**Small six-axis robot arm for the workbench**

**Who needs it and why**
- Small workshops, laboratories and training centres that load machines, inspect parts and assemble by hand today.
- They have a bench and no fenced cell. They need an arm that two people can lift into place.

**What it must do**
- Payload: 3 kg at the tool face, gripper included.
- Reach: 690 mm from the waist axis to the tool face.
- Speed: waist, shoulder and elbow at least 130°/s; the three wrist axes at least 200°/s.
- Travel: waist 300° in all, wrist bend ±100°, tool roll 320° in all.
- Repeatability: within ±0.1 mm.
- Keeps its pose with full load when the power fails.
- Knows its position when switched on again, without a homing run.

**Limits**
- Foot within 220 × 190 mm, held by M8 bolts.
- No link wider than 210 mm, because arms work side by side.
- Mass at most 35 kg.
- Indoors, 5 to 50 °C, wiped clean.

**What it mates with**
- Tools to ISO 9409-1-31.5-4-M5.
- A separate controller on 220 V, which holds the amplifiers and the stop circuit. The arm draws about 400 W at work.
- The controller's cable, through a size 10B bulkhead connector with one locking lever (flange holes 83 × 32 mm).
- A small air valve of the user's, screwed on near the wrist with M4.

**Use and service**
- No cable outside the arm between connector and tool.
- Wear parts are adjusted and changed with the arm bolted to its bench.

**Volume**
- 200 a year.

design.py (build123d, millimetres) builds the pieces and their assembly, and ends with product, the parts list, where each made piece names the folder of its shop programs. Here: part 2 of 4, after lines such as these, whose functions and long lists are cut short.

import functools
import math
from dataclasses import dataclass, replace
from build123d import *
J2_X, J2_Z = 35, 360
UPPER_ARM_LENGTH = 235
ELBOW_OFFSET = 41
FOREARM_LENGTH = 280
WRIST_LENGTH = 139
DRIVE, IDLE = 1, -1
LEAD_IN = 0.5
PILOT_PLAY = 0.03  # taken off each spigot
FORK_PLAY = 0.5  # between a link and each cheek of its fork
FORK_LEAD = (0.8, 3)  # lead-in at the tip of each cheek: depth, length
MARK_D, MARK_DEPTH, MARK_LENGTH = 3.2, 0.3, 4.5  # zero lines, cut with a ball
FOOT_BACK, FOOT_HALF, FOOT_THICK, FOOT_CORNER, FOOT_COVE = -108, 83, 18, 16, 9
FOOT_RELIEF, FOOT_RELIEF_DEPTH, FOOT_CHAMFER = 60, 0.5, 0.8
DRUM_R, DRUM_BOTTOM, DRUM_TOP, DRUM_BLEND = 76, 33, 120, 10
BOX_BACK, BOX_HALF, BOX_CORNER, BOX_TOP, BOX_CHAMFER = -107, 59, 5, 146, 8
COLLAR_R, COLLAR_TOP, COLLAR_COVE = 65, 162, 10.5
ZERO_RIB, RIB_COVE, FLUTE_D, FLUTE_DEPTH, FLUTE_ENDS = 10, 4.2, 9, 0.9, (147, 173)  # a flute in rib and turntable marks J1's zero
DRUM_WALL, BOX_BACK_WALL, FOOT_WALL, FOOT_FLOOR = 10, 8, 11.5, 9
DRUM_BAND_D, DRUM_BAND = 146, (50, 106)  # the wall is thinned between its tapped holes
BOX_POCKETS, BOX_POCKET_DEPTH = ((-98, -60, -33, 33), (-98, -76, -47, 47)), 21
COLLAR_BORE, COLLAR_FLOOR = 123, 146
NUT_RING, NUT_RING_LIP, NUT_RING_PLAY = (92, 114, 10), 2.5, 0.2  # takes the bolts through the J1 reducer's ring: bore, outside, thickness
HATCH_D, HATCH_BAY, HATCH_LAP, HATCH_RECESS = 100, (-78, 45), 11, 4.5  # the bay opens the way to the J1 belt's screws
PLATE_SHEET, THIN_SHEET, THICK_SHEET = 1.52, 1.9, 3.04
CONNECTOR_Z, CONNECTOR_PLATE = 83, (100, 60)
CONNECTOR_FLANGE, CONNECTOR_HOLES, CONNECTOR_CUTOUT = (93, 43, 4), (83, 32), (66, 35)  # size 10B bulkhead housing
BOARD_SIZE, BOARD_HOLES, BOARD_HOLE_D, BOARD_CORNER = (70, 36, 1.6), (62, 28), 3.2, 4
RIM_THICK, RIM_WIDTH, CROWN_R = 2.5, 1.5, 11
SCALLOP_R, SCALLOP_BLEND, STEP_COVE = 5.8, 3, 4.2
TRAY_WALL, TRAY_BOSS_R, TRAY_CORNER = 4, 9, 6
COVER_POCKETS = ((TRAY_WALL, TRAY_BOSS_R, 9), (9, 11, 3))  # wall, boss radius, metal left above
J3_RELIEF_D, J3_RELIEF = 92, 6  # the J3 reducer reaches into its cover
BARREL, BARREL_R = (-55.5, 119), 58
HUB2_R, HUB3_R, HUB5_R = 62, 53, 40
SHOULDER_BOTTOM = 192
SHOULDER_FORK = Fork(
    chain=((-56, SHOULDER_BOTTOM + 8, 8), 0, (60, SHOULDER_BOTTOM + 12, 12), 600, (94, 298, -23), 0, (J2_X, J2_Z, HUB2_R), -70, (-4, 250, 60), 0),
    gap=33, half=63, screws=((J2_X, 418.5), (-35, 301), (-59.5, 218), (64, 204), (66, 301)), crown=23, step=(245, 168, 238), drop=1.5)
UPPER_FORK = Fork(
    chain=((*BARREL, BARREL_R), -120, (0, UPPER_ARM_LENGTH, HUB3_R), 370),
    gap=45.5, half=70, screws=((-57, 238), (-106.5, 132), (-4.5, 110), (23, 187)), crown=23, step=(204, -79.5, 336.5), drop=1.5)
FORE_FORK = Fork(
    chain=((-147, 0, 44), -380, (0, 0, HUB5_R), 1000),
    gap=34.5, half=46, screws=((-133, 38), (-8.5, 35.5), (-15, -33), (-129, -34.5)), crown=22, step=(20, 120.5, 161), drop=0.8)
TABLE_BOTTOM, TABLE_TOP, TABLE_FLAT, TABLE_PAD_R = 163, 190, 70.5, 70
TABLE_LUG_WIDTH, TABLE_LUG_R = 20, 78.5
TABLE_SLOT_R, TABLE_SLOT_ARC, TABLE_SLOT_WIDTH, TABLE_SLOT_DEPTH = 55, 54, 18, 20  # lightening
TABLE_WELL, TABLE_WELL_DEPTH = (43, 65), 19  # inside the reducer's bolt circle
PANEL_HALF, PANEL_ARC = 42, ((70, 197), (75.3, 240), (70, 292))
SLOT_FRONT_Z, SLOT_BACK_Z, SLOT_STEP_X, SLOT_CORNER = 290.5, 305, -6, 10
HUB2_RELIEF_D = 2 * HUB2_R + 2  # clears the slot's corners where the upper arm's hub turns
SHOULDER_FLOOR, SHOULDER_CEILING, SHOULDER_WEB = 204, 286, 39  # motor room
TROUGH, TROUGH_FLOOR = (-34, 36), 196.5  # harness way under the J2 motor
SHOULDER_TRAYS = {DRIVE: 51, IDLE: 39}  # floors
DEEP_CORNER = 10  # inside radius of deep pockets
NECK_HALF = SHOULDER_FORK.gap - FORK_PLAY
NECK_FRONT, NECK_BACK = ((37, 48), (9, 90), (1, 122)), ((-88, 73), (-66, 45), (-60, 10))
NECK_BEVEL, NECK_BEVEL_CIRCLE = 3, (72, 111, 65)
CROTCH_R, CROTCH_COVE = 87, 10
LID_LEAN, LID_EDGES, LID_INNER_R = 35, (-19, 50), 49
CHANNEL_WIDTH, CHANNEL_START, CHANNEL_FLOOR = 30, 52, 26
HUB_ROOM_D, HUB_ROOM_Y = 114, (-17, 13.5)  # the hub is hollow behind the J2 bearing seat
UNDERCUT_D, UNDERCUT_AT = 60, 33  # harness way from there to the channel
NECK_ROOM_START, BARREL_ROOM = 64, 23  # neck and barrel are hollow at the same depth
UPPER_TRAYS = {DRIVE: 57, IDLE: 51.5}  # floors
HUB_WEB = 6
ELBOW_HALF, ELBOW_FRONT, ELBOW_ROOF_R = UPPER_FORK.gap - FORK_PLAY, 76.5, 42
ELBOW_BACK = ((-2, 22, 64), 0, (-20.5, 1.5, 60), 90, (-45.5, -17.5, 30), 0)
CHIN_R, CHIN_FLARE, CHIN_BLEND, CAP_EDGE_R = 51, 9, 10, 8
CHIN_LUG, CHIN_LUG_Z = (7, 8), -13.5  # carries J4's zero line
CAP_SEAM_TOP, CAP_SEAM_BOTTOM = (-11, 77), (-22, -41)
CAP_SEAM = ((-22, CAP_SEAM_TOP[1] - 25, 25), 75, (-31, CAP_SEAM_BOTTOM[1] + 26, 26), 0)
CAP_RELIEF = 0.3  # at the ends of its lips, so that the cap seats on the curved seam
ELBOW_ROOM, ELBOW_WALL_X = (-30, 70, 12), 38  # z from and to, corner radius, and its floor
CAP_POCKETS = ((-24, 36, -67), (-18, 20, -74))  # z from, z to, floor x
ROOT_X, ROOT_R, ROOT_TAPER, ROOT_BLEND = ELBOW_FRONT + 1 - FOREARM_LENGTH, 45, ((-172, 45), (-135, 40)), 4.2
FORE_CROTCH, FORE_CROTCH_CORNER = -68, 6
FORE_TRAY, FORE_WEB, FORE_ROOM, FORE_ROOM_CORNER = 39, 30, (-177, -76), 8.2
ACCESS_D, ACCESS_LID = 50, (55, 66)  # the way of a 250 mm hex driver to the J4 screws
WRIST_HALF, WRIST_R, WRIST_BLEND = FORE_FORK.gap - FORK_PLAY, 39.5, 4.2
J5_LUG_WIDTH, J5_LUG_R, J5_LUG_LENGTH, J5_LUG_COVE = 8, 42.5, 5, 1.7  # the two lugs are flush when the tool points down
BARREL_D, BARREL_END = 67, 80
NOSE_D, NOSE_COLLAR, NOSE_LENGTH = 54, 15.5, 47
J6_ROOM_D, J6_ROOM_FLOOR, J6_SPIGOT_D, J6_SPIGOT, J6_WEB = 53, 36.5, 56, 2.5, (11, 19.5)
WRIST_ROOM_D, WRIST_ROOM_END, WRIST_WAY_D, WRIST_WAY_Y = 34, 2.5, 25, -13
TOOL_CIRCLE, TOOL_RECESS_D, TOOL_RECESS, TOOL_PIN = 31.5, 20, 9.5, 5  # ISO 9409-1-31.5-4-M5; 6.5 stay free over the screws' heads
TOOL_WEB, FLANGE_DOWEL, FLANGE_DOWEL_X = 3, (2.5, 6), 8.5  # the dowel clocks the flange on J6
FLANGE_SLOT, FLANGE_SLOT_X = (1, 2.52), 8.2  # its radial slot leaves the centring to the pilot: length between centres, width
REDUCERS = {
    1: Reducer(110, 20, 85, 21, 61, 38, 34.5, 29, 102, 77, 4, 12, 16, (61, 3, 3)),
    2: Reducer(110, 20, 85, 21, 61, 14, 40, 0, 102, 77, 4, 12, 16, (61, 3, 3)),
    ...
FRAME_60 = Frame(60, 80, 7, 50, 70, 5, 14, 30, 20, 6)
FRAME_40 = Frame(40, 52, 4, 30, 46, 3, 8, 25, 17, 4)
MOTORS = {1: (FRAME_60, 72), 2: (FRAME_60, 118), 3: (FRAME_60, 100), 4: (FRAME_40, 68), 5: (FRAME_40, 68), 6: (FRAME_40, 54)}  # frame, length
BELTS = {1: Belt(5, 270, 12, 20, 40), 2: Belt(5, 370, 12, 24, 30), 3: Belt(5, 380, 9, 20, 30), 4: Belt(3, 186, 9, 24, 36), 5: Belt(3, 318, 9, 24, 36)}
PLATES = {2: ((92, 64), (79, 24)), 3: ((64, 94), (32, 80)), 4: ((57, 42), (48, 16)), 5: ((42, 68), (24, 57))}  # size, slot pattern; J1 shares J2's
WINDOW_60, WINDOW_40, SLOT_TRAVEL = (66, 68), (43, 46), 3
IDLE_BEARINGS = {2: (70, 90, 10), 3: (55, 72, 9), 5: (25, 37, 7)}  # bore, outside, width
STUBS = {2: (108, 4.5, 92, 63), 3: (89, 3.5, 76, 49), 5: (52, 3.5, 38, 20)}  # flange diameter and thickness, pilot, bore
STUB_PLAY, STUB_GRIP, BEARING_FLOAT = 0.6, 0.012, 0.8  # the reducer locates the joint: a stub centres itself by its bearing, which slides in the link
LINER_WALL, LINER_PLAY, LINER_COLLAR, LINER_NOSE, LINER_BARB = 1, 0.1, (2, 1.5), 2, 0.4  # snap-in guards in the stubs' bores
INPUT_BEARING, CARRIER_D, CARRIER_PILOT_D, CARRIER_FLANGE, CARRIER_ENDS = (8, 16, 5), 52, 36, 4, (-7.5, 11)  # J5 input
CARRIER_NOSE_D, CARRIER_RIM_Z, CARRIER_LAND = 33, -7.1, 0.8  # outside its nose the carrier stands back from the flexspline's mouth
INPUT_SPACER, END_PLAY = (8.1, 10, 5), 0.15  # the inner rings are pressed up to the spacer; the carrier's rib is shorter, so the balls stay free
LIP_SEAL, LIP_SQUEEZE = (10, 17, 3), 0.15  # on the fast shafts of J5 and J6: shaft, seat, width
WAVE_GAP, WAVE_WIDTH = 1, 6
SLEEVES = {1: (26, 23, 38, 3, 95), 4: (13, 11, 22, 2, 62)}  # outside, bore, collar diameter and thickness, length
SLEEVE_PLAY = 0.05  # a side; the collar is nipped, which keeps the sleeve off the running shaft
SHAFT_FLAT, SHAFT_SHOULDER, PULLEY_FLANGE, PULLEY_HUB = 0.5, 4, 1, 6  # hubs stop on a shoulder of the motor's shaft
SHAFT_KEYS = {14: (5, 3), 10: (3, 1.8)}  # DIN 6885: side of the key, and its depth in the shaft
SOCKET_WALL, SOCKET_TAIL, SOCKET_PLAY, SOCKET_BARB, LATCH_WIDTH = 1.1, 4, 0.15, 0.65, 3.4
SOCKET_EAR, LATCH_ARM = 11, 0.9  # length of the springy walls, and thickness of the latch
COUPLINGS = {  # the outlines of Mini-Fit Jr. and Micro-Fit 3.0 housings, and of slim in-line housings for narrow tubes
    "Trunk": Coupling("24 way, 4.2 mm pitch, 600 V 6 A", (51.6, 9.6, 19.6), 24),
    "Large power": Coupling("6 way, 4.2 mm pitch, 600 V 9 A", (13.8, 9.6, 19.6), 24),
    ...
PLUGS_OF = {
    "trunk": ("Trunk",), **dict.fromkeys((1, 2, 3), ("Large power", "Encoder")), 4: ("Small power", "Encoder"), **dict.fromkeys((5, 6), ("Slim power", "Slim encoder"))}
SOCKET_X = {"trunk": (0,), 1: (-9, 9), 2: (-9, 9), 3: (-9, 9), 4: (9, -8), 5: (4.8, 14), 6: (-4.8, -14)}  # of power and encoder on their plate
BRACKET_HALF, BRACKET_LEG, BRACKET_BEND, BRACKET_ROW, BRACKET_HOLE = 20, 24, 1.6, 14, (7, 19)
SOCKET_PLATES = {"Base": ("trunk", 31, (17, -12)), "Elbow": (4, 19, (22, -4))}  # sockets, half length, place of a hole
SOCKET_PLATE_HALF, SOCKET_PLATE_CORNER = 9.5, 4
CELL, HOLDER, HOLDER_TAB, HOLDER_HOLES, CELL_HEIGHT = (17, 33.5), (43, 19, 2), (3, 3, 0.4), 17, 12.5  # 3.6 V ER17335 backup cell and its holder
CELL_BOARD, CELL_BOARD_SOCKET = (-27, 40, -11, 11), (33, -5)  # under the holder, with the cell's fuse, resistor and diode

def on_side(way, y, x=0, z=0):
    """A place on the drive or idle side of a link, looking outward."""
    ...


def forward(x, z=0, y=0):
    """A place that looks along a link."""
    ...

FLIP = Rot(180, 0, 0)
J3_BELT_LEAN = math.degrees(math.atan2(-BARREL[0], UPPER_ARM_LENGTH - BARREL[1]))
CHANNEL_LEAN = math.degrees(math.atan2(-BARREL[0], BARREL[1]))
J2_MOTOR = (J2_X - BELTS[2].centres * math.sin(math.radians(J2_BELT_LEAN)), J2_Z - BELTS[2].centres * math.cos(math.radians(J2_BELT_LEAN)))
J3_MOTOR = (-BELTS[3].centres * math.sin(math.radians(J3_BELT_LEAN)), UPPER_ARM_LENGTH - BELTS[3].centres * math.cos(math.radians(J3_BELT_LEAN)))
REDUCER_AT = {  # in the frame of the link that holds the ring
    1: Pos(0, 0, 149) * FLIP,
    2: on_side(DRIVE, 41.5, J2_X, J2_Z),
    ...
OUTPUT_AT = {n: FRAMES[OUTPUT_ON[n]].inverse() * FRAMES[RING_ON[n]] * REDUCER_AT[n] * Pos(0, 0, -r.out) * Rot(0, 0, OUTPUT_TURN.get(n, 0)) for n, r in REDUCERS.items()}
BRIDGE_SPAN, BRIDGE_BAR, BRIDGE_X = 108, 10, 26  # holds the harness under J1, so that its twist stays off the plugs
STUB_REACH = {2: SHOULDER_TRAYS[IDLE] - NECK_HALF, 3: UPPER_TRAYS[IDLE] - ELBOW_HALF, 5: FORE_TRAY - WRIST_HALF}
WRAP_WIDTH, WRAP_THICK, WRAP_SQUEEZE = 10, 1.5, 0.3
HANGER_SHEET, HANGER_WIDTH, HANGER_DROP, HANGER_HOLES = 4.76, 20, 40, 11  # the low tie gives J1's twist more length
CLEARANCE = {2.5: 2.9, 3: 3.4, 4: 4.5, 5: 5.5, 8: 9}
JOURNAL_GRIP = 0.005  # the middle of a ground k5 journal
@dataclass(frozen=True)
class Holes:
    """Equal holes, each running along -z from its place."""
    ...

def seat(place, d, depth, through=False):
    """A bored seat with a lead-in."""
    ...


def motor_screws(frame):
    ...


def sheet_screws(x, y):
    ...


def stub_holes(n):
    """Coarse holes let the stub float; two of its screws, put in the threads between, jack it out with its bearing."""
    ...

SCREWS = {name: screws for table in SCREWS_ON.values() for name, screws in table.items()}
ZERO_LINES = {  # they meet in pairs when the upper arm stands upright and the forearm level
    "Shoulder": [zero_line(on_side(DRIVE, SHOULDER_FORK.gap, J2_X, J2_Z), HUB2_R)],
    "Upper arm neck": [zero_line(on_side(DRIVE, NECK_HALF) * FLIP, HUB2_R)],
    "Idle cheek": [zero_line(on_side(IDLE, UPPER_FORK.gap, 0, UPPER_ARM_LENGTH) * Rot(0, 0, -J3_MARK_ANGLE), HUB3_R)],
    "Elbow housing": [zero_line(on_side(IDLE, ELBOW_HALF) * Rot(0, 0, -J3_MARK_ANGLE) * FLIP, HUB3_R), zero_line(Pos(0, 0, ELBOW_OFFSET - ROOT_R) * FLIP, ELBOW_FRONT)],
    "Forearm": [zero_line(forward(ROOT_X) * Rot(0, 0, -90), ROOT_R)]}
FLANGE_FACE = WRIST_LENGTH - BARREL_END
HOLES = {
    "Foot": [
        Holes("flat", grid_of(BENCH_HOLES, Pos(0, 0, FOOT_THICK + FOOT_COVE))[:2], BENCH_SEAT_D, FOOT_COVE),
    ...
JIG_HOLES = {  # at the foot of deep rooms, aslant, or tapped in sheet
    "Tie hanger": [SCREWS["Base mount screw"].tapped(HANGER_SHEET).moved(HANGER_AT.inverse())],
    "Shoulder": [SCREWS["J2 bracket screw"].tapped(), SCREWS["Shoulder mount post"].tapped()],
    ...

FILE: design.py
# ---------------------------------------------------------------- sketch and feature helpers
def chain_edges(chain):
    """Tangent arcs and lines round a closed chain of circles."""
    circles, joins = [(Vector(x, y), r) for x, y, r in chain[::2]], []
    for (a, ra), radius, (b, rb) in zip(circles, chain[1::2], circles[1:] + circles[:1]):
        along, span = (b - a).normalized(), (b - a).length
        left = along.rotate(Axis.Z, 90)
        if radius:
            foot = ((radius - ra) ** 2 - (radius - rb) ** 2 + span ** 2) / (2 * span)
            centre = a + along * foot + left * math.copysign(math.sqrt((radius - ra) ** 2 - foot ** 2), radius)
            normals = (a - centre) / (radius - ra), (b - centre) / (radius - rb)
        else:
            lean = (ra - rb) / span
            normals = (along * lean - left * math.sqrt(1 - lean ** 2),) * 2
        joins.append((a + normals[0] * ra, b + normals[1] * rb, [n.rotate(Axis.Z, 90) for n in normals], radius))
    edges = []
    for (start, end, ways, radius), following in zip(joins, joins[1:] + joins[:1]):
        edges.append(Edge.make_tangent_arc(start, ways[0], end) if radius else Edge.make_line(start, end))
        edges.append(Edge.make_tangent_arc(end, ways[1], following[0]))
    return edges


def outline(chain):
    return Face(Wire(chain_edges(chain)))


def rounded_off(face, radius, inset=0):
    """The face drawn in by inset, with no outer corner sharper than radius."""
    return Face(face.outer_wire().offset_2d(-inset - radius).offset_2d(radius))


def window(x0, x1, y0, y1, radius=0):
    with BuildSketch() as sketch:
        with Locations(((x0 + x1) / 2, (y0 + y1) / 2)):
            RectangleRounded(x1 - x0, y1 - y0, radius) if radius else Rectangle(x1 - x0, y1 - y0)
    return sketch.face()


def disc(d, x=0, y=0):
    return Pos(x, y) * Face(Wire.make_circle(d / 2))


def tray(fork, wall=TRAY_WALL, boss=TRAY_BOSS_R, corner=TRAY_CORNER, within=None):
    """The pocket inside a fork's rim, which leaves a boss round each cover screw."""
    with BuildSketch() as sketch:
        add(rounded_off(outline(fork.chain), 2, wall))
        with Locations(*fork.screws):
            Circle(boss, mode=Mode.SUBTRACT)
        if within:
            add(within, mode=Mode.INTERSECT)
    return rounded_off(sketch.faces().sort_by(SortBy.AREA)[-1], corner)


def across(face, y0, y1, mode=Mode.ADD):
    """Extrudes a side view, drawn as (x, z), from y0 to y1."""
    extrude(Plane.XZ.offset(-y0) * face, amount=abs(y1 - y0), dir=(0, y1 - y0, 0), mode=mode)


def along(face, x0, x1, mode=Mode.ADD):
    """Extrudes an end view, drawn as (y, z), from x0 to x1."""
    extrude(Plane.YZ.offset(x0) * face, amount=abs(x1 - x0), dir=(x1 - x0, 0, 0), mode=mode)


def upward(face, z0, z1, mode=Mode.ADD):
    """Extrudes a plan from z0 to z1."""
    extrude(Plane.XY.offset(z0) * face, amount=z1 - z0, dir=(0, 0, 1), mode=mode)


def chamfered(profile):
    """The corners (r, z) of a turned profile; a third number chamfers its corner."""
    corners = []
    for before, corner, after in zip(profile[-1:] + profile[:-1], profile, profile[1:] + profile[:1]):
        here = Vector(*corner[:2])
        cuts = [here + (Vector(*p[:2]) - here).normalized() * corner[2] for p in (before, after)] if len(corner) > 2 else [here]
        corners += [(p.X, p.Y) for p in cuts]
    return corners


def half_section(profile):
    return Face(Wire.make_polygon([(r, 0, z) for r, z in chamfered(profile)]))


def hole_profile(h):
    r, lip = h.d / 2, max(h.countersink - h.d, 0) / 2
    if h.counterbore:
        mouth = [(0, h.counterbore[1]), (h.counterbore[0] / 2, h.counterbore[1]), (h.counterbore[0] / 2, 0), (r, 0)]
    else:
        mouth = [(0, 0), (r + lip, 0), (r, -lip)] if lip else [(0, 0), (r, 0)]
    if h.through or h.kind in ("seat", "flat"):
        return mouth + [(r, -h.depth), (0, -h.depth)]
    core = [(h.drill_d / 2, -h.depth), (h.drill_d / 2, -h.drill_depth)] if h.kind != "drill" else []
    return mouth + [(r, -h.depth)] + core + [(0, -h.drill_depth - 0.3 * h.drill_d)]


def drill(*patterns):
    for holes in patterns:
        cutter = Solid.revolve(half_section(hole_profile(holes)), 360, Axis.Z)
        add([place * cutter for place in holes.places], mode=Mode.SUBTRACT)


def engrave(places):
    r = MARK_D / 2
    with BuildPart(mode=Mode.PRIVATE) as ball_track:
        with BuildSketch(Plane.XZ):
            SlotCenterPoint((0, MARK_LENGTH / 2), (0, MARK_LENGTH), MARK_D)
            add(window(0, r, -r, MARK_LENGTH + r), mode=Mode.INTERSECT)
        revolve(axis=Axis.Z)
    add([place * ball_track.part for place in places], mode=Mode.SUBTRACT)


def flare_fork(fork, tip):
    """The lead-in of a fork; the place's z points out of its mouth, and y across it."""
    depth, length = FORK_LEAD
    wedge = Face(Wire.make_polygon([(0, way * y, z) for way in (1, -1) for y, z in ((fork.gap, -length), (fork.gap + 2 * depth, length))[::way]]))
    extrude(tip * wedge, amount=fork.gap, both=True, mode=Mode.SUBTRACT)


def lugged(face, lug, cove):
    """An outline with a lug on it, coved on both flanks."""
    with BuildSketch() as sketch:
        add([face, lug])
        fillet([v for v in sketch.vertices() if max(f.outer_wire().distance_to(v) for f in (face, lug)) < 1e-4], cove)
    return sketch.face()


def turned(profile, *patterns):
    with BuildPart() as part:
        revolve(half_section(profile), Axis.Z)
        drill(*patterns)
    return part.part


def between(part, first, second):
    """The edges where a face that passes the first test meets one that passes the second."""
    ours = {e for f in part.faces() if first(f) for e in f.edges()}
    return [e for f in part.faces() if second(f) and not first(f) for e in f.edges() if e in ours]


def runs_across(face):
    """True for a face that is straight along y."""
    return all(abs(face.normal_at(u, v).Y) < 1e-6 for u, v in ((0.2, 0.3), (0.7, 0.6)))


def is_curved(face):
    return face.geom_type != GeomType.PLANE


# ---------------------------------------------------------------- base
def base_plan(radius=DRUM_R, back=BOX_BACK, half=BOX_HALF, corner=BOX_CORNER):
    """The drum with the connector box behind it."""
    with BuildSketch() as plan:
        add(Rot(0, 0, 180) * disc(2 * radius))
        add(window(back, 0, -half, half))
        fillet(plan.vertices().group_by(Axis.X)[1], DRUM_BLEND)
        fillet(plan.vertices().group_by(Axis.X)[0], corner)
    return plan.face()


def base_room(wall):
    return base_plan(DRUM_R - wall, BOX_BACK + BOX_BACK_WALL, BOX_HALF - wall, DEEP_CORNER)


def hatch_plan(lap=0):
    back, half = HATCH_BAY[0] - lap, HATCH_BAY[1] + lap
    with BuildSketch() as plan:
        add([disc(HATCH_D + 2 * lap), window(back, 0, -half, half, DEEP_CORNER + lap)])
    return plan.face()


def make_foot():
    plan = window(FOOT_BACK, FOOT_HALF, -FOOT_HALF, FOOT_HALF, FOOT_CORNER)
    on_rim = lambda p: p.Z > FOOT_THICK - 1 and plan.outer_wire().distance_to((p.X, p.Y, 0)) < 0.01
    with BuildPart() as foot:
        upward(window(2 * FOOT_BACK, 2 * FOOT_HALF, -2 * FOOT_HALF, 2 * FOOT_HALF), 0, FOOT_THICK)
        upward(base_plan(), FOOT_THICK, DRUM_BOTTOM)
        fillet(foot.faces().filter_by(Axis.Z).sort_by(Axis.Z)[1].inner_wires()[0].edges(), FOOT_COVE)
        upward(plan, 0, DRUM_BOTTOM, Mode.INTERSECT)
        chamfer(foot.edges().filter_by(lambda e: on_rim(e @ 0.5)), FOOT_CHAMFER)
        upward(window(-FOOT_RELIEF / 2, FOOT_RELIEF / 2, -FOOT_HALF, FOOT_HALF), 0, FOOT_RELIEF_DEPTH, Mode.SUBTRACT)
        upward(base_room(FOOT_WALL), FOOT_FLOOR, DRUM_BOTTOM, Mode.SUBTRACT)
        upward(hatch_plan(), 0, FOOT_FLOOR, Mode.SUBTRACT)
        upward(hatch_plan(HATCH_LAP + 0.5), 0, HATCH_RECESS, Mode.SUBTRACT)
        drill(*HOLES["Foot"])
    return foot.part


def centred(size, radius=0):
    return window(-size[0] / 2, size[0] / 2, -size[1] / 2, size[1] / 2, radius)


def make_base_drum():
    with BuildPart() as drum:
        upward(base_plan(), DRUM_BOTTOM, DRUM_TOP)
        upward(base_room(DRUM_WALL), DRUM_BOTTOM, DRUM_TOP, Mode.SUBTRACT)
        upward(disc(DRUM_BAND_D), *DRUM_BAND, Mode.SUBTRACT)
        along(Pos(0, CONNECTOR_Z) * centred(CONNECTOR_CUTOUT, 4.2), BOX_BACK, BOX_BACK + BOX_BACK_WALL, Mode.SUBTRACT)
        drill(*HOLES["Base drum"])
    return drum.part


def cut_flute():
    upward(disc(FLUTE_D, DRUM_R + FLUTE_D / 2 - FLUTE_DEPTH), *FLUTE_ENDS, Mode.SUBTRACT)


def base_collar():
    """The collar with its cove, and the rib in front of it."""
    far = 2 * DRUM_R
    with BuildPart() as collar:
        with BuildSketch(Plane.XZ):
            with BuildLine():
                cove = RadiusArc((COLLAR_R + COLLAR_COVE, BOX_TOP), (COLLAR_R, BOX_TOP + COLLAR_COVE), COLLAR_COVE)
                Polyline(cove @ 1, (COLLAR_R, COLLAR_TOP), (0, COLLAR_TOP), (0, BOX_TOP - 1), (far, BOX_TOP - 1), (far, BOX_TOP), cove @ 0)
            make_face()
        revolve(axis=Axis.Z)
        upward(window(0, far, -ZERO_RIB / 2, ZERO_RIB / 2), BOX_TOP, COLLAR_TOP)
        upward(centred((2.5 * DRUM_R,) * 2), DRUM_TOP, COLLAR_TOP, Mode.INTERSECT)
        flank = lambda f: not is_curved(f) and abs(abs(f.center().Y) - ZERO_RIB / 2) < 1e-3
        fillet(between(collar, flank, lambda f: is_curved(f) or abs(f.center().Z - BOX_TOP) < 1e-3), RIB_COVE)
        upward(disc(2 * DRUM_R), DRUM_TOP, COLLAR_TOP, Mode.INTERSECT)
    return collar.part


def make_base_top():
    collar = base_collar()
    with BuildPart() as top:
        upward(window(BOX_BACK, 0, -BOX_HALF, BOX_HALF), DRUM_TOP, COLLAR_TOP)
        chamfer(top.edges().group_by(Axis.Z)[-1].sort_by(Axis.X)[:3], BOX_CHAMFER + COLLAR_TOP - BOX_TOP)
        upward(window(BOX_BACK, DRUM_R, -BOX_HALF, BOX_HALF, BOX_CORNER), DRUM_TOP, COLLAR_TOP, Mode.INTERSECT)
        upward(disc(2 * DRUM_R), DRUM_TOP, 2 * COLLAR_TOP)
        fillet(between(top, lambda f: is_curved(f) and f.center().Z > COLLAR_TOP, lambda f: abs(f.normal_at().Z) < 0.9), DRUM_BLEND)
        split(bisect_by=Plane.XY.offset(BOX_TOP), keep=Keep.BOTTOM)
        add(collar)
        cut_flute()
        upward(disc(REDUCERS[1].out_d), DRUM_TOP, COLLAR_TOP, Mode.SUBTRACT)
        upward(disc(COLLAR_BORE), COLLAR_FLOOR, COLLAR_TOP, Mode.SUBTRACT)
        for pocket in BOX_POCKETS:
            upward(window(*pocket, DEEP_CORNER), DRUM_TOP, DRUM_TOP + BOX_POCKET_DEPTH, Mode.SUBTRACT)
        drill(*HOLES["Base top"])
    return top.part


def nut_ring_profile():
    (bore, outside, thick), pilot = NUT_RING, (REDUCERS[1].ring_d + NUT_RING_PLAY) / 2
    return [(pilot, -NUT_RING_LIP, LEAD_IN), (outside / 2, -NUT_RING_LIP, 0.3), (outside / 2, thick, 0.3), (bore / 2, thick, 0.3), (bore / 2, 0, LEAD_IN), (pilot, 0)]


def make_j1_nut_ring():
    """Its lip centres it on the reducer; two guide studs keep its threads in line while the waist is lowered"""
    return turned(nut_ring_profile(), *HOLES["J1 nut ring"])


def make_harness_bridge():
    with BuildPart() as bridge:
        with BuildSketch():
            SlotCenterToCenter(BRIDGE_SPAN, BRIDGE_BAR, rotation=90)
        extrude(amount=BRIDGE_BAR)
        drill(*HOLES["Harness bridge"])
    return bridge.part


def make_tie_hanger():
    with BuildPart() as hanger:
        upward(window(-HANGER_WIDTH / 2, HANGER_WIDTH / 2, -BRIDGE_BAR / 2, HANGER_DROP + WRAP_WIDTH / 2, 3), 0, HANGER_SHEET)
        drill(*HOLES["Tie hanger"], *JIG_HOLES["Tie hanger"])
    return hanger.part


def make_bottom_cover():
    with BuildPart() as cover:
        upward(hatch_plan(HATCH_LAP), 0, THIN_SHEET)
        drill(*HOLES["Bottom cover"])
    return cover.part


def make_connector_plate():
    with BuildPart() as plate:
        upward(centred(CONNECTOR_PLATE, 3), 0, THICK_SHEET)
        upward(centred(CONNECTOR_CUTOUT, 3), 0, THICK_SHEET, Mode.SUBTRACT)
        drill(*HOLES["Connector plate"])
    return plate.part


def make_encoder_board():
    with BuildPart() as board:
        upward(centred(BOARD_SIZE, BOARD_CORNER), 0, BOARD_SIZE[2])
        with GridLocations(*BOARD_HOLES, 2, 2):
            Hole(BOARD_HOLE_D / 2)
    return board.part


def make_cell_board():
    with BuildPart() as board:
        upward(window(*CELL_BOARD, BOARD_CORNER), 0, BOARD_SIZE[2])
        with GridLocations(HOLDER_HOLES, 0, 2, 1):
            Hole(BOARD_HOLE_D / 2)
    return board.part


# ---------------------------------------------------------------- shoulder
def turntable_profile():
    sleeve_d, _, collar_d, collar, _ = SLEEVES[1]
    pilot_r, pilot_z, collar_z = REDUCERS[1].out_d / 2, OUTPUT_AT[1].position.Z, SHOULDER_BOTTOM - collar
    return [(pilot_r, TABLE_BOTTOM, LEAD_IN), (TABLE_LUG_R, TABLE_BOTTOM, LEAD_IN), (TABLE_LUG_R, TABLE_TOP, LEAD_IN), (TABLE_PAD_R, TABLE_TOP),
            (TABLE_PAD_R, SHOULDER_BOTTOM), (collar_d / 2 + 0.2, SHOULDER_BOTTOM, LEAD_IN), (collar_d / 2 + 0.2, collar_z),
            (sleeve_d / 2, collar_z, LEAD_IN), (sleeve_d / 2, pilot_z), (pilot_r, pilot_z)]

def make_turntable():
    with BuildPart() as table:
        revolve(half_section(turntable_profile()), Axis.Z)
        upward(centred((3 * DRUM_R, 2 * TABLE_FLAT)), TABLE_BOTTOM, SHOULDER_BOTTOM, Mode.INTERSECT)
        upward(lugged(disc(2 * DRUM_R), window(-2 * DRUM_R, 0, -TABLE_LUG_WIDTH / 2, TABLE_LUG_WIDTH / 2), RIB_COVE), TABLE_BOTTOM, SHOULDER_BOTTOM, Mode.INTERSECT)
        cut_flute()
        with BuildSketch(Plane.XY.offset(TABLE_BOTTOM)):
            with PolarLocations(0, 4):
                SlotArc(Edge.make_circle(TABLE_SLOT_R, start_angle=-TABLE_SLOT_ARC / 2, end_angle=TABLE_SLOT_ARC / 2), TABLE_SLOT_WIDTH)
        extrude(amount=TABLE_SLOT_DEPTH, mode=Mode.SUBTRACT)
        with BuildSketch(Plane.XY.offset(SHOULDER_BOTTOM)):
            Circle(TABLE_WELL[1] / 2)
            Circle(TABLE_WELL[0] / 2, mode=Mode.SUBTRACT)
        extrude(amount=-TABLE_WELL_DEPTH, mode=Mode.SUBTRACT)
        drill(*HOLES["Turntable"])
    return table.part


def make_shoulder():
    fork, far = SHOULDER_FORK, 2 * J2_Z
    with BuildPart() as shoulder:
        across(outline(fork.chain), -fork.half, fork.half)
        with BuildSketch(Plane.XZ):  # raised front panel
            with BuildLine():
                ThreePointArc(*PANEL_ARC)
                Line(PANEL_ARC[2], PANEL_ARC[0])
            make_face()
        extrude(amount=PANEL_HALF, both=True)
        along(window(-fork.gap, fork.gap, SLOT_FRONT_Z, far, SLOT_CORNER), SLOT_STEP_X, far, Mode.SUBTRACT)
        along(window(-fork.gap, fork.gap, SLOT_BACK_Z, far, SLOT_CORNER), SLOT_STEP_X, -far, Mode.SUBTRACT)
        across(disc(HUB2_RELIEF_D, J2_X, J2_Z), -fork.gap, fork.gap, Mode.SUBTRACT)
        for way, floor in SHOULDER_TRAYS.items():
            across(tray(fork, within=window(-far, far, SHOULDER_FLOOR, far)), way * floor, way * fork.half, Mode.SUBTRACT)
        across(tray(fork, TRAY_WALL + 0.5, TRAY_BOSS_R + 0.5, DEEP_CORNER, window(-far, far, SHOULDER_FLOOR, SHOULDER_CEILING)), -fork.half, SHOULDER_WEB, Mode.SUBTRACT)
        across(window(*TROUGH, TROUGH_FLOOR, J2_MOTOR[1], DEEP_CORNER), -fork.half, SHOULDER_WEB, Mode.SUBTRACT)
        across(Pos(*J2_MOTOR) * centred(WINDOW_60, DEEP_CORNER), 0, fork.half, Mode.SUBTRACT)
        across(disc(STUBS[2][2], J2_X, J2_Z), 0, fork.half, Mode.SUBTRACT)
        flare_fork(fork, Pos(J2_X, 0, J2_Z + HUB2_R))
        engrave(ZERO_LINES["Shoulder"])
        drill(*HOLES["Shoulder"], *JIG_HOLES["Shoulder"])
    return shoulder.part


# ---------------------------------------------------------------- upper arm
def j3_motor_window():
    return Pos(*J3_MOTOR) * Rot(0, 0, -J3_BELT_LEAN) * centred(WINDOW_60, DEEP_CORNER)


def harness_channel(start):
    """The J3 motor's room, with the channel that leads to it from the shoulder."""
    with BuildSketch() as sketch:
        add(j3_motor_window())
        add(Rot(0, 0, CHANNEL_LEAN) * window(-CHANNEL_WIDTH / 2, CHANNEL_WIDTH / 2, start, math.hypot(*BARREL), DEEP_CORNER))
    return sketch.face()


def lid_outline(play=0):
    with BuildSketch() as sketch:
        add(Rot(0, 0, LID_LEAN) * window(*LID_EDGES, 25, 100))
        Circle(LID_INNER_R, mode=Mode.SUBTRACT)
        add(disc(2 * BARREL_R, *BARREL), mode=Mode.SUBTRACT)
        add(window(-2 * BARREL_R, -HUB2_R - 4, 0, BARREL[1]), mode=Mode.SUBTRACT)
    return rounded_off(sketch.faces().sort_by(SortBy.AREA)[-1], 4.2, play)


def barrel_bays():
    """Where the hollows that start in the J3 motor's room end: down the neck, and to either side."""
    sideways = Vector(BARREL_ROOM, 0).rotate(Axis.Z, -J3_BELT_LEAN)
    return [Vector(0, NECK_ROOM_START).rotate(Axis.Z, CHANNEL_LEAN), Vector(*BARREL) + sideways, Vector(*BARREL) - sideways]


def make_upper_arm_neck():
    bevel_x, bevel_z, bevel_r = NECK_BEVEL_CIRCLE
    with BuildPart() as neck:
        with BuildSketch(Plane.XZ) as profile:
            with BuildLine():
                ThreePointArc(*NECK_FRONT)
                Line(NECK_FRONT[2], NECK_BACK[0])
                ThreePointArc(*NECK_BACK)
                Line(NECK_BACK[2], NECK_FRONT[0])
            make_face()
            add(Rot(0, 0, 90) * disc(2 * HUB2_R))
            add(Pos(*BARREL) * Rot(0, 0, -90) * disc(2 * BARREL_R))
            fillet([v for v in profile.vertices() if v.Y < NECK_FRONT[1][1]], DEEP_CORNER)
            add(disc(2 * CROTCH_R, 0, UPPER_ARM_LENGTH), mode=Mode.SUBTRACT)
        extrude(amount=NECK_HALF, both=True)
        bevel = Solid.make_cone(bevel_r - 1, bevel_r + NECK_BEVEL, NECK_BEVEL + 1)
        add([on_side(way, NECK_HALF - NECK_BEVEL - 1, bevel_x, bevel_z) * bevel for way in (DRIVE, IDLE)], mode=Mode.SUBTRACT)
        across(disc(IDLE_BEARINGS[2][1] - 3), -NECK_HALF, OUTPUT_AT[2].position.Y - HUB_WEB, Mode.SUBTRACT)
        across(j3_motor_window(), -NECK_HALF, NECK_HALF, Mode.SUBTRACT)
        across(harness_channel(CHANNEL_START), -NECK_HALF, CHANNEL_FLOOR, Mode.SUBTRACT)
        across(disc(HUB_ROOM_D), *HUB_ROOM_Y, Mode.SUBTRACT)
        across(Rot(0, 0, CHANNEL_LEAN) * disc(UNDERCUT_D, 0, UNDERCUT_AT), *HUB_ROOM_Y, Mode.SUBTRACT)
        for bay in barrel_bays():
            across(outline(((*BARREL, UNDERCUT_D / 2), 0, (bay.X, bay.Y, UNDERCUT_D / 2), 0)), *HUB_ROOM_Y, Mode.SUBTRACT)
        across(lid_outline(), -NECK_HALF, THICK_SHEET - NECK_HALF, Mode.SUBTRACT)
        engrave(ZERO_LINES["Upper arm neck"])
        drill(*HOLES["Upper arm neck"])
    return neck.part


def make_neck_lid():
    """Closes the milled channel for good: the harness is drawn through under it."""
    with BuildPart() as lid:
        upward(lid_outline(play=0.3), 0, THICK_SHEET)
        drill(*HOLES["Neck lid"])
    return lid.part


@functools.cache
def cheek_blank():
    """The outside of the idle cheek: a plate on a short length of the barrel."""
    fork, x, edge = UPPER_FORK, BARREL[0], BARREL[0] + BARREL_R + 0.1
    with BuildPart() as blank:
        with BuildSketch(Plane.XY.offset(BARREL[1])):  # barrel, with a cove out to the cheek
            with BuildLine():
                cove = RadiusArc((edge, CROTCH_COVE - fork.gap), (edge + CROTCH_COVE, -fork.gap), -CROTCH_COVE)
                Polyline(cove @ 1, (UPPER_ARM_LENGTH, -fork.gap), (UPPER_ARM_LENGTH, -fork.half), (x, -fork.half), (x, -NECK_HALF), (edge, -NECK_HALF), cove @ 0)
            make_face()
        revolve(axis=Axis((BARREL[0], 0, BARREL[1]), (0, 1, 0)))
        across(outline(fork.chain), 0, -fork.half, Mode.INTERSECT)
        with BuildSketch(Plane.XY.offset(UPPER_ARM_LENGTH)) as swing:  # room for the elbow
            add(window(0, CROTCH_R, -fork.gap, fork.gap))
            fillet(swing.vertices().group_by(Axis.X)[-1], CROTCH_COVE)
        revolve(axis=Axis((0, 0, UPPER_ARM_LENGTH), (0, 1, 0)), mode=Mode.SUBTRACT)
    return blank.part


def cheek(way, holes):
    fork, blank = UPPER_FORK, cheek_blank()
    with BuildPart() as part:
        add(blank.mirror(Plane.XZ) if way == DRIVE else blank)
        across(tray(fork, boss=TRAY_BOSS_R - 2), way * UPPER_TRAYS[way], way * fork.half, Mode.SUBTRACT)
        if way == DRIVE:
            across(j3_motor_window(), 0, fork.half, Mode.SUBTRACT)
            across(disc(STUBS[3][2], 0, UPPER_ARM_LENGTH), 0, fork.half, Mode.SUBTRACT)
        else:
            across(harness_channel(math.hypot(*BARREL) - BARREL_R + 3.5), 0, -fork.half, Mode.SUBTRACT)
            engrave(ZERO_LINES["Idle cheek"])
        flare_fork(fork, Pos(0, 0, UPPER_ARM_LENGTH + HUB3_R))
        drill(*holes)
    return part.part


def make_drive_cheek():
    return cheek(DRIVE, HOLES["Drive cheek"])


def make_idle_cheek():
    return cheek(IDLE, HOLES["Idle cheek"] + JIG_HOLES["Idle cheek"])


# ---------------------------------------------------------------- elbow
@functools.cache
def elbow_skin():
    """Housing and cap as one: a round-topped body on the J3 hub, with a flared chin under the J4 end."""
    far, top = 2 * ELBOW_FRONT, ELBOW_OFFSET + ELBOW_HALF
    with BuildPart() as front:
        across(Rot(0, 0, 180) * disc(2 * HUB3_R), -far, far)
        with BuildSketch(Plane.XZ):
            Polygon((0, ELBOW_OFFSET), (ELBOW_FRONT, ELBOW_OFFSET), (ELBOW_FRONT, ELBOW_OFFSET + CHIN_R),
                    (0, ELBOW_OFFSET + CHIN_R + ELBOW_FRONT * math.tan(math.radians(CHIN_FLARE))), align=None)
        revolve(axis=Axis((0, 0, ELBOW_OFFSET), (1, 0, 0)))
        across(window(-far, HUB3_R, 0, far), -far, far)
        across(window(-far, 0, -HUB3_R, 0), -far, far)
        fillet([e for e in front.faces().filter_by(GeomType.CONE).edges() if e.geom_type != GeomType.LINE and e.center().X < ELBOW_FRONT - 1], CHIN_BLEND)
    with BuildPart() as skin:
        across(outline(((far, -HUB3_R + 10, 10), 0, (far, top + 20, 10), 0, *ELBOW_BACK)), -far, far)
        with BuildSketch(Plane.YZ):
            add(window(-ELBOW_HALF, ELBOW_HALF, -far, top, ELBOW_ROOF_R))
        extrude(amount=far, both=True, mode=Mode.INTERSECT)
        fillet([e for e in between(skin, runs_across, lambda f: True) if e.center().X < far - 1], CAP_EDGE_R)
        add(front.part, mode=Mode.INTERSECT)
    return skin.part


def cap_side(relief=0):
    """All that lies behind the seam between elbow housing and cap."""
    far = 2 * ELBOW_FRONT
    with BuildSketch() as sketch:
        add([window(-far, CAP_SEAM_TOP[0] - relief, 0, far), window(-far, CAP_SEAM_BOTTOM[0] - relief, -far, 0)])
        add(outline(((far, CAP_SEAM_BOTTOM[1] + 10, 10), 0, (far, CAP_SEAM_TOP[1] - 10, 10), 0, *CAP_SEAM)), mode=Mode.SUBTRACT)
    return sketch.face()


def make_elbow_housing():
    inside = OUTPUT_AT[3].position.Y - HUB_WEB
    with BuildPart() as housing:
        add(elbow_skin())
        across(cap_side(), -2 * ELBOW_HALF, 2 * ELBOW_HALF, Mode.SUBTRACT)
        upward(Pos(ELBOW_FRONT - CHIN_LUG[0] / 2, 0) * centred(CHIN_LUG), CHIN_LUG_Z, 0)
        along(window(-inside, inside, *ELBOW_ROOM), ELBOW_WALL_X, -ELBOW_FRONT, Mode.SUBTRACT)
        across(disc(IDLE_BEARINGS[3][1] - 3), -ELBOW_HALF, inside, Mode.SUBTRACT)
        along(disc(44, 0, ELBOW_OFFSET), ELBOW_WALL_X, ELBOW_FRONT, Mode.SUBTRACT)
        engrave(ZERO_LINES["Elbow housing"])
        drill(*HOLES["Elbow housing"], *JIG_HOLES["Elbow housing"])
    return housing.part


def make_elbow_cap():
    inside = OUTPUT_AT[3].position.Y - HUB_WEB
    with BuildPart() as cap:
        add(elbow_skin())
        across(cap_side(CAP_RELIEF), -2 * ELBOW_HALF, 2 * ELBOW_HALF, Mode.INTERSECT)
        for low, high, floor in CAP_POCKETS:
            along(window(-inside, inside, low, high, DEEP_CORNER), floor, 0, Mode.SUBTRACT)
        drill(*HOLES["Elbow cap"])
    return cap.part


# ---------------------------------------------------------------- forearm and wrist
def j5_lug():
    return window(0, J5_LUG_R, -J5_LUG_WIDTH / 2, J5_LUG_WIDTH / 2)


def make_forearm():
    fork, far = FORE_FORK, FOREARM_LENGTH
    with BuildPart() as forearm:
        across(outline(fork.chain), -2 * fork.half, 2 * fork.half)
        with BuildSketch():  # round root, which tapers into the fork
            with BuildLine():
                TangentArc(*ROOT_TAPER, tangent=(1, 0))
                Polyline(ROOT_TAPER[1], (ROOT_TAPER[1][0], 0), (ROOT_X, 0), (ROOT_X, ROOT_R), ROOT_TAPER[0])
            make_face()
        revolve(axis=Axis.X)
        fillet(between(forearm, lambda f: is_curved(f) and runs_across(f), is_curved), ROOT_BLEND)
        across(centred((2 * far, far)), -fork.half, fork.half, Mode.INTERSECT)
        upward(window(FORE_CROTCH, far, -fork.gap, fork.gap, FORE_CROTCH_CORNER), -far, far, Mode.SUBTRACT)
        across(lugged(Rot(0, 0, 180) * disc(2 * HUB5_R), j5_lug(), J5_LUG_COVE), fork.gap, fork.half)
        flare_fork(fork, Pos(HUB5_R, 0, 0) * Rot(0, 90, 0))
        for way in (DRIVE, IDLE):
            across(tray(fork, boss=TRAY_BOSS_R - 2), way * FORE_TRAY, way * fork.half, Mode.SUBTRACT)
        across(tray(fork, TRAY_WALL + 0.3, TRAY_BOSS_R - 1.7, FORE_ROOM_CORNER, window(*FORE_ROOM, -far, far)), -fork.half, FORE_WEB, Mode.SUBTRACT)
        across(Pos(-BELTS[5].centres, 0) * centred(WINDOW_40[::-1], TRAY_CORNER), 0, fork.half, Mode.SUBTRACT)
        engrave(ZERO_LINES["Forearm"])
        drill(*HOLES["Forearm"])
    return forearm.part


def make_forearm_lid():
    with BuildPart() as lid:
        upward(centred(ACCESS_LID, 6), 0, THIN_SHEET)
        drill(*HOLES["Forearm lid"])
    return lid.part


def make_wrist_housing():
    with BuildPart() as wrist:
        across(Rot(0, 0, 180) * disc(2 * WRIST_R), -2 * WRIST_HALF, 2 * WRIST_HALF)
        along(Rot(0, 0, 90) * disc(BARREL_D), 0, BARREL_END)
        fillet(between(wrist, lambda f: is_curved(f) and runs_across(f), is_curved), WRIST_BLEND)
        across(centred((2 * WRIST_LENGTH, WRIST_LENGTH)), -WRIST_HALF, WRIST_HALF, Mode.INTERSECT)
        across(Rot(0, 0, 90) * j5_lug(), WRIST_HALF - J5_LUG_LENGTH, WRIST_HALF)
        along(disc(J6_ROOM_D), J6_ROOM_FLOOR, BARREL_END, Mode.SUBTRACT)
        across(disc(WRIST_ROOM_D), -WRIST_HALF, WRIST_ROOM_END, Mode.SUBTRACT)
        drill(*HOLES["Wrist housing"], *JIG_HOLES["Wrist housing"])
    return wrist.part


def output_housing_profile():
    spigot, room, pilot, bore = (J6_SPIGOT_D - PILOT_PLAY) / 2, J6_ROOM_D / 2, FRAME_40.pilot_d / 2, REDUCERS[6].ring_d / 2
    cord = SEALS["J6 motor"][1]
    gland, gland_floor = pilot + 1.4 * cord, J6_WEB[0] + 0.8 * cord  # for the O-ring round the motor's pilot
    return [(room, -J6_SPIGOT), (spigot, -J6_SPIGOT, 0.3), (spigot, 0), (BARREL_D / 2, 0, 0.3), (BARREL_D / 2, NOSE_COLLAR, 0.3), (NOSE_D / 2, NOSE_COLLAR),
            (NOSE_D / 2, NOSE_LENGTH, 0.3), (bore, NOSE_LENGTH, LEAD_IN), (bore, J6_WEB[1]), (pilot, J6_WEB[1]), (pilot, gland_floor, 0.3),
            (gland, gland_floor), (gland, J6_WEB[0]), (room, J6_WEB[0])]


def make_output_housing():
    return turned(output_housing_profile(), *HOLES["Output housing"])


def tool_flange_profile():
    pilot, hub, back, floor = REDUCERS[6].out_d / 2, REDUCERS[6].ring_d / 2 - 1, NOSE_LENGTH + FORK_PLAY, FLANGE_FACE - TOOL_RECESS
    sole = floor - TOOL_WEB
    return [(pilot, sole - 2, 0.3), (hub, sole - 2, 0.3), (hub, back), (NOSE_D / 2, back, 0.3), (NOSE_D / 2, FLANGE_FACE, LEAD_IN),
            (TOOL_RECESS_D / 2, FLANGE_FACE, LEAD_IN), (TOOL_RECESS_D / 2, floor), (3, floor), (3, sole), (pilot, sole)]


def make_tool_flange():
    with BuildPart() as flange:
        revolve(half_section(tool_flange_profile()), Axis.Z)
        with BuildSketch(Plane.XY.offset(FLANGE_FACE - TOOL_RECESS)):
            with Locations((FLANGE_SLOT_X, 0)):
                SlotCenterToCenter(*FLANGE_SLOT)
        extrude(amount=-TOOL_WEB, mode=Mode.SUBTRACT)
        drill(*HOLES["Tool flange"])
    return flange.part


# ---------------------------------------------------------------- side covers
def cover_holes(fork, way=IDLE):
    return Holes("drill", [Pos(x, -way * z, 0) * FLIP for x, z in fork.screws], CLEARANCE[3], RIM_THICK, True)


@functools.cache
def side_cover(fork):
    """A cable-side cover, lying on its rim."""
    rim = outline(fork.chain)
    step_x, step_y, step_r = fork.step
    with BuildPart() as cover:
        upward(rounded_off(rim, CROWN_R + 1, RIM_WIDTH), 0, fork.crown)
        fillet(cover.edges().group_by(Axis.Z)[-1], CROWN_R)
        for screw in fork.screws:  # scallops, open toward the rim
            outward = rim.outer_wire().closest_points(Vector(*screw))[0] - Vector(*screw)
            scallop = Pos(*screw) * Rot(0, 0, math.degrees(math.atan2(outward.Y, outward.X))) * outline(((0, 0, SCALLOP_R), 0, (20, 0, SCALLOP_R + 8), 0))
            upward(scallop, 0, fork.crown, Mode.SUBTRACT)
            wall = scallop.outer_wire()
            fillet(between(cover, lambda f: all(wall.distance_to((v.X, v.Y)) < 1e-3 for v in f.vertices()), lambda f: f.center().Z > 0.1), SCALLOP_BLEND)
        with BuildSketch(Plane.XZ.offset(-step_y)) as step:  # curved step
            add(window(step_x, step_x + step_r + STEP_COVE - 1.5, fork.crown - fork.drop, 2 * fork.crown))
            fillet(step.vertices().group_by(Axis.X)[-1].sort_by(Axis.Y)[0], STEP_COVE)
        revolve(axis=Axis((step_x, step_y, 0), (0, 0, 1)), mode=Mode.SUBTRACT)
        upward(rim, 0, RIM_THICK)
        for wall, boss, roof in COVER_POCKETS:
            upward(tray(fork, wall, boss), 0, fork.crown - roof, Mode.SUBTRACT)
        drill(cover_holes(fork))
    return cover.part


def make_shoulder_cable_cover():
    return side_cover(SHOULDER_FORK)


def make_shoulder_belt_cover():
    return mirror(side_cover(SHOULDER_FORK), Plane.XZ)


def make_upper_arm_cable_cover():
    return side_cover(UPPER_FORK)


def make_upper_arm_belt_cover():
    blank = mirror(side_cover(UPPER_FORK), Plane.XZ)
    with BuildPart() as cover:
        add(blank)
        upward(disc(J3_RELIEF_D, 0, -UPPER_ARM_LENGTH), 0, J3_RELIEF, Mode.SUBTRACT)
    return cover.part


def make_forearm_cable_cover():
    return side_cover(FORE_FORK)


def make_forearm_belt_cover():
    return mirror(side_cover(FORE_FORK), Plane.XZ)


# ---------------------------------------------------------------- made parts of the drives
def stub_profile(n):
    flange_d, flange, pilot_d, bore = STUBS[n]
    journal, outside, width = IDLE_BEARINGS[n]
    pilot, shoulder, reach = (pilot_d - STUB_PLAY) / 2, journal / 2 + (outside - journal) / 8, STUB_REACH[n]
    r = (journal + STUB_GRIP) / 2
    return [(bore / 2, -reach - width), (r, -reach - width, LEAD_IN), (r, -reach), (shoulder, -reach), (shoulder, 1 - reach),
            (pilot, 1 - reach, LEAD_IN), (pilot, 0), (flange_d / 2, 0, 0.3), (flange_d / 2, flange, 0.3), (bore / 2, flange, LEAD_IN)]


def make_j2_stub():
    return turned(stub_profile(2), *stub_holes(2))


def make_j3_stub():
    return turned(stub_profile(3), *stub_holes(3))


def make_j5_stub():
    return turned(stub_profile(5), *stub_holes(5))


def grooved(profile, groove):
    """A turned piece with a groove round it: radius of the floor, z from and to."""
    floor, low, high = groove
    with BuildPart() as part:
        revolve(half_section(profile), Axis.Z)
        revolve(half_section([(floor, low), (2 * floor, low), (2 * floor, high), (floor, high)]), Axis.Z, mode=Mode.SUBTRACT)
    return part.part


def liner_groove(n):
    """Where the stub lies, between the liner's barb and its collar."""
    return STUBS[n][3] / 2 - LINER_PLAY, -STUB_REACH[n] - IDLE_BEARINGS[n][2] - 2 * LINER_PLAY, STUBS[n][1]


def liner_profile(n):
    r, low, high = liner_groove(n)
    bore, barb, collar, top = r - LINER_WALL, r + LINER_PLAY + LINER_BARB, r + LINER_COLLAR[0], high + LINER_COLLAR[1]
    return [(bore, low - LINER_NOSE, 0.4), (barb, low - LINER_NOSE, 0.7), (barb, high), (collar, high), (collar, top), (bore, top, 1.2)]


def make_j2_stub_liner():
    return grooved(liner_profile(2), liner_groove(2))


def make_j3_stub_liner():
    return grooved(liner_profile(3), liner_groove(3))


def make_j5_stub_liner():
    return grooved(liner_profile(5), liner_groove(5))


def sleeve_profile(n):
    outside, bore, collar_d, collar, length = SLEEVES[n]
    r = outside / 2 - SLEEVE_PLAY
    return [(bore / 2, -length), (r, -length, 0.3), (r, -collar), (collar_d / 2 - SLEEVE_PLAY, -collar), (collar_d / 2 - SLEEVE_PLAY, 0), (bore / 2, 0, LEAD_IN)]


def make_j1_cable_sleeve():
    return turned(sleeve_profile(1))


def make_j4_cable_sleeve():
    return turned(sleeve_profile(4))


SPACER_Z = CARRIER_ENDS[1] - INPUT_BEARING[2] - INPUT_SPACER[2]
INPUT_BEARING_Z = (SPACER_Z - INPUT_BEARING[2], SPACER_Z + INPUT_SPACER[2])
INPUT_SEAL_Z = CARRIER_ENDS[0] + LIP_SEAL[2]


def input_carrier_profile():
    (inner, outer), pilot, boss = CARRIER_ENDS, (CARRIER_PILOT_D - PILOT_PLAY) / 2, 12
    seal_r, seat_r, rib, rib_top = LIP_SEAL[1] / 2, INPUT_BEARING[1] / 2, INPUT_BEARING[1] / 2 - 1, INPUT_BEARING_Z[1] - END_PLAY
    return [(seal_r, inner, 0.3), (CARRIER_NOSE_D / 2, inner), (CARRIER_NOSE_D / 2, CARRIER_RIM_Z), (pilot, CARRIER_RIM_Z, 0.3),
            (pilot, 0), (CARRIER_D / 2, 0, 0.3), (CARRIER_D / 2, CARRIER_FLANGE, 0.3), (boss, CARRIER_FLANGE),
            (boss, outer, LEAD_IN), (seat_r, outer, 0.3), (seat_r, rib_top), (rib, rib_top), (rib, SPACER_Z), (seat_r, SPACER_Z),
            (seat_r, INPUT_BEARING_Z[0]), (seal_r, INPUT_SEAL_Z)]


def carrier_groove():
    """Its O-ring is stretched on at the bench, and seals in the bore of the J5 reducer's output."""
    cord, start = SEALS["J5 output"][1], CARRIER_RIM_Z + CARRIER_LAND
    return CARRIER_PILOT_D / 2 - 0.8 * cord, start, start + 1.4 * cord


def make_j5_input_carrier():
    blank = grooved(input_carrier_profile(), carrier_groove())
    with BuildPart() as carrier:
        add(blank)
        drill(*HOLES["J5 input carrier"])
    return carrier.part


INPUT_WAVE_Z = CARRIER_ENDS[0] - WAVE_GAP
INPUT_ENDS = (INPUT_WAVE_Z - 2 * WAVE_WIDTH, 24)


def input_shaft_profile(grinding_stock=0):
    """The seal's lip runs on the ground collar between wave generator and bearing."""
    r, wave, collar = INPUT_BEARING[0] / 2, REDUCERS[5].shaft_d / 2, LIP_SEAL[0] / 2 + grinding_stock
    journal, pulley_seat = r + (grinding_stock or JOURNAL_GRIP / 2), r + grinding_stock
    return [(0, INPUT_ENDS[0]), (wave, INPUT_ENDS[0], LEAD_IN), (wave, INPUT_WAVE_Z), (collar, INPUT_WAVE_Z, LEAD_IN + grinding_stock), (collar, INPUT_BEARING_Z[0]),
            (journal, INPUT_BEARING_Z[0]), (journal, CARRIER_ENDS[1]), (pulley_seat, CARRIER_ENDS[1]), (pulley_seat, INPUT_ENDS[1], LEAD_IN), (0, INPUT_ENDS[1])]


def cut_flat(d, z0, z1):
    upward(window(d / 2 - SHAFT_FLAT, d, -d, d), z0, z1, Mode.SUBTRACT)


def make_j5_input_shaft():
    with BuildPart() as shaft:
        revolve(half_section(input_shaft_profile()), Axis.Z)
        cut_flat(INPUT_BEARING[0], CARRIER_ENDS[1] + 3, INPUT_ENDS[1])
        cut_flat(REDUCERS[5].shaft_d, INPUT_ENDS[0], INPUT_ENDS[0] + WAVE_WIDTH)
    return shaft.part


def input_spacer_profile():
    bore, outside, length = INPUT_SPACER
    return [(bore / 2, 0), (outside / 2, 0), (outside / 2, length), (bore / 2, length)]


def make_j5_input_spacer():
    return turned(input_spacer_profile())


def plate_holes(n):
    frame = MOTORS[n][0]
    return [seat(FLIP, frame.pilot_d, frame.plate, True), motor_screws(frame).tapped(frame.plate)]


def motor_plate(n):
    """Carries a motor; its slots let the belt be tensioned."""
    (size, slots), frame = PLATES[n], MOTORS[n][0]
    width = CLEARANCE[SCREWS[f"J{n} plate screw"].size]
    with BuildPart() as plate:
        with BuildSketch():
            RectangleRounded(*size, 16 if frame is FRAME_60 else 10)
            with GridLocations(*slots, 2, 2):
                SlotCenterToCenter(SLOT_TRAVEL, width, rotation=90, mode=Mode.SUBTRACT)
        extrude(amount=frame.plate)
        drill(*plate_holes(n))
    return plate.part


def make_wide_motor_plate():
    return motor_plate(2)


def make_j3_motor_plate():
    return motor_plate(3)


def make_j4_motor_plate():
    return motor_plate(4)


def make_j5_motor_plate():
    return motor_plate(5)


# ---------------------------------------------------------------- plates that hold the harness's sockets
def socket_window(kind):
    """Its notch passes the socket's catch or latch, and keys the socket."""
    c = COUPLINGS[kind]
    notch = c.section[1] / 2 + SOCKET_BARB + SOCKET_PLAY + (LATCH_ARM + SOCKET_PLAY) * c.slim
    with BuildSketch() as sketch:
        Rectangle(*(side + 2 * SOCKET_PLAY for side in c.section))
        add(window(-LATCH_WIDTH / 2 - SOCKET_PLAY, LATCH_WIDTH / 2 + SOCKET_PLAY, 0, notch))
    return sketch.face()


def socket_windows(*motors):
    return [Pos(x, 0) * socket_window(kind) for n in motors for kind, x in zip(PLUGS_OF[n], SOCKET_X[n])]


BRACKET_HEEL = BRACKET_BEND + PLATE_SHEET

def bracket_foot():
    toe, knee = BRACKET_HOLE[0] + 4, BRACKET_LEG / 2
    with BuildSketch() as foot:
        Polygon(*[(way * x, y) for way in (1, -1) for x, y in ((BRACKET_HALF, BRACKET_HEEL), (BRACKET_HALF, knee), (toe, BRACKET_LEG))[::way]], align=None)
        fillet(foot.vertices().filter_by(lambda v: v.Y > BRACKET_HEEL + 1), 3)
        with Locations((0, BRACKET_HOLE[1])), GridLocations(2 * BRACKET_HOLE[0], 0, 2, 1):
            Circle(CLEARANCE[3] / 2, mode=Mode.SUBTRACT)
    return foot.face()


def bracket_flange(*motors):
    with BuildSketch() as flange:
        add(window(-BRACKET_HALF, BRACKET_HALF, BRACKET_HEEL, BRACKET_LEG))
        fillet(flange.vertices().group_by(Axis.Y)[-1], 3)
        add([Pos(0, BRACKET_ROW) * opening for opening in socket_windows(*motors)], mode=Mode.SUBTRACT)
    return flange.face()


def socket_bracket(*motors):
    with BuildPart() as bracket:
        with BuildSketch(Plane.YZ):
            with Locations((BRACKET_HEEL, BRACKET_HEEL)):
                Circle(BRACKET_HEEL)
                Circle(BRACKET_BEND, mode=Mode.SUBTRACT)
            add(window(0, BRACKET_HEEL, 0, BRACKET_HEEL), mode=Mode.INTERSECT)
        extrude(amount=BRACKET_HALF, both=True)
        upward(bracket_foot(), 0, PLATE_SHEET)
        across(bracket_flange(*motors), 0, PLATE_SHEET)
    return bracket.part


def make_socket_bracket():
    return socket_bracket(1)


def make_forearm_socket_bracket():
    return socket_bracket(5, 6)


def socket_plate(name):
    sockets, half, (x, y) = SOCKET_PLATES[name]
    r = SOCKET_PLATE_CORNER
    right = sorted([(half - r, r - SOCKET_PLATE_HALF), (half - r, SOCKET_PLATE_HALF - r), (x, y)], key=lambda p: p[1])
    with BuildPart() as plate:
        upward(outline([link for way in (1, -1) for px, py in right[::way] for link in ((way * px, py, r), 0)]), 0, PLATE_SHEET)
        for opening in socket_windows(sockets):
            upward(opening, 0, PLATE_SHEET, Mode.SUBTRACT)
        drill(sheet_screws(x, y).clear())
    return plate.part


def make_base_socket_plate():
    return socket_plate("Base")


def make_elbow_socket_plate():
    return socket_plate("Elbow")


# ---------------------------------------------------------------- bought parts of the drives
RUN = 0.05  # between the turning parts of a bought unit
FLEXSPLINE_WALL = 0.5
SEALS = {"J5 output": (34, 1), "J5 ring": (53, 1), "J6": (32, 1.5), "J6 motor": (FRAME_40.pilot_d, 1)}  # O-rings that keep the grease in, squeezed 20%: bore, cord


def ring_holes(n):
    return SCREWS[f"J{n} ring screw"].moved(REDUCER_AT[n].inverse()).clear()


def output_holes(n):
    return SCREWS[f"J{n} output screw"].moved(Pos(0, 0, -REDUCERS[n].out) * OUTPUT_AT[n].inverse()).tapped()


def cup_d(n):
    return max(REDUCERS[n].out_d, REDUCERS[n].wave_d + 2)


def seal_groove(name, z, way):
    bore, cord = SEALS[name]
    inner, outer, floor = bore / 2 - 0.2 * cord, bore / 2 + 1.2 * cord, z + way * 0.8 * cord
    return [(inner, z), (inner, floor), (outer, floor), (outer, z)][::way]


def reducer_ring(n):
    """The outer ring of the crossed roller bearing and the input cover; in the hat-shaped units of J1 to J5 it carries the flexspline."""
    r, inside = REDUCERS[n], cup_d(n) / 2 + RUN
    rim, room = [(r.ring_d / 2, 0), (r.ring_d / 2, r.ring)], r.wave_d / 2 + RUN

    def flexspline(brim, mouth):
        return [(room, brim), (room, mouth), (room + FLEXSPLINE_WALL, mouth), (room + FLEXSPLINE_WALL, brim), (inside, brim)]

    if n == 5:
        profile = [(inside, 0), *rim, *seal_groove("J5 ring", r.ring, -1), (12, r.ring), (12, r.ring - 1), *flexspline(r.ring - 1, 3.1 - r.out)]
    elif n == 6:
        nose, neck = 2.5 - r.out, r.out_d / 2 + RUN
        profile = [(neck, nose), (17, nose), (17, 0), *rim, *seal_groove("J6", r.ring, -1), (inside, r.ring), (inside, -10.5), (neck, -10.5)]
    else:
        shaft, boss, top, roof = r.shaft_d / 2 + (r.shaft_d in SHAFT_KEYS) + RUN, r.cover[0] / 2, r.ring + r.cover[1], r.ring - r.cover[2]
        profile = [(inside, 0), *rim, (boss, r.ring), (boss, top, 1), (shaft, top), (shaft, roof), *flexspline(roof, -8)]
    return turned(profile, ring_holes(n))


def reducer_output(n):
    r = REDUCERS[n]
    out, room = r.out_d / 2, r.wave_d / 2 + RUN + (FLEXSPLINE_WALL + RUN) * (n < 6)
    if n == 5:
        pilot = CARRIER_PILOT_D / 2
        profile = [(pilot, -r.out, 0.3), (out, -r.out, LEAD_IN), (out, r.ring - 1.1), (room, r.ring - 1.1), (room, 3 - r.out), (pilot, 3 - r.out)]
    elif n == 6:
        profile = [(0, -r.out), (out, -r.out, 0.3), (out, -10.4), (cup_d(n) / 2, -10.4), (cup_d(n) / 2, r.ring - 0.5), (room, r.ring - 0.5), (room, -9), (0, -9)]
    else:
        bore, top = r.bore / 2, r.ring - r.cover[2] - 2 * RUN
        profile = [(bore, -r.out), (out, -r.out, LEAD_IN), (out, top), (room, top), (room, -8.1), (bore, -8.1)]
    pin_hole = Holes("flat", [Pos(FLANGE_DOWEL_X, 0, -r.out) * FLIP], FLANGE_DOWEL[0] - 0.02, FLANGE_DOWEL[1] - TOOL_WEB)
    return turned(profile, output_holes(n), *[pin_hole] * (n == 6))


def set_screw_holes(size, bore, outside, z=0):
    return Holes("tap", [Rot(0, 0, turn) * forward(outside, z) for turn in (0, 90)], size, outside - bore / 2 + 0.6, True)
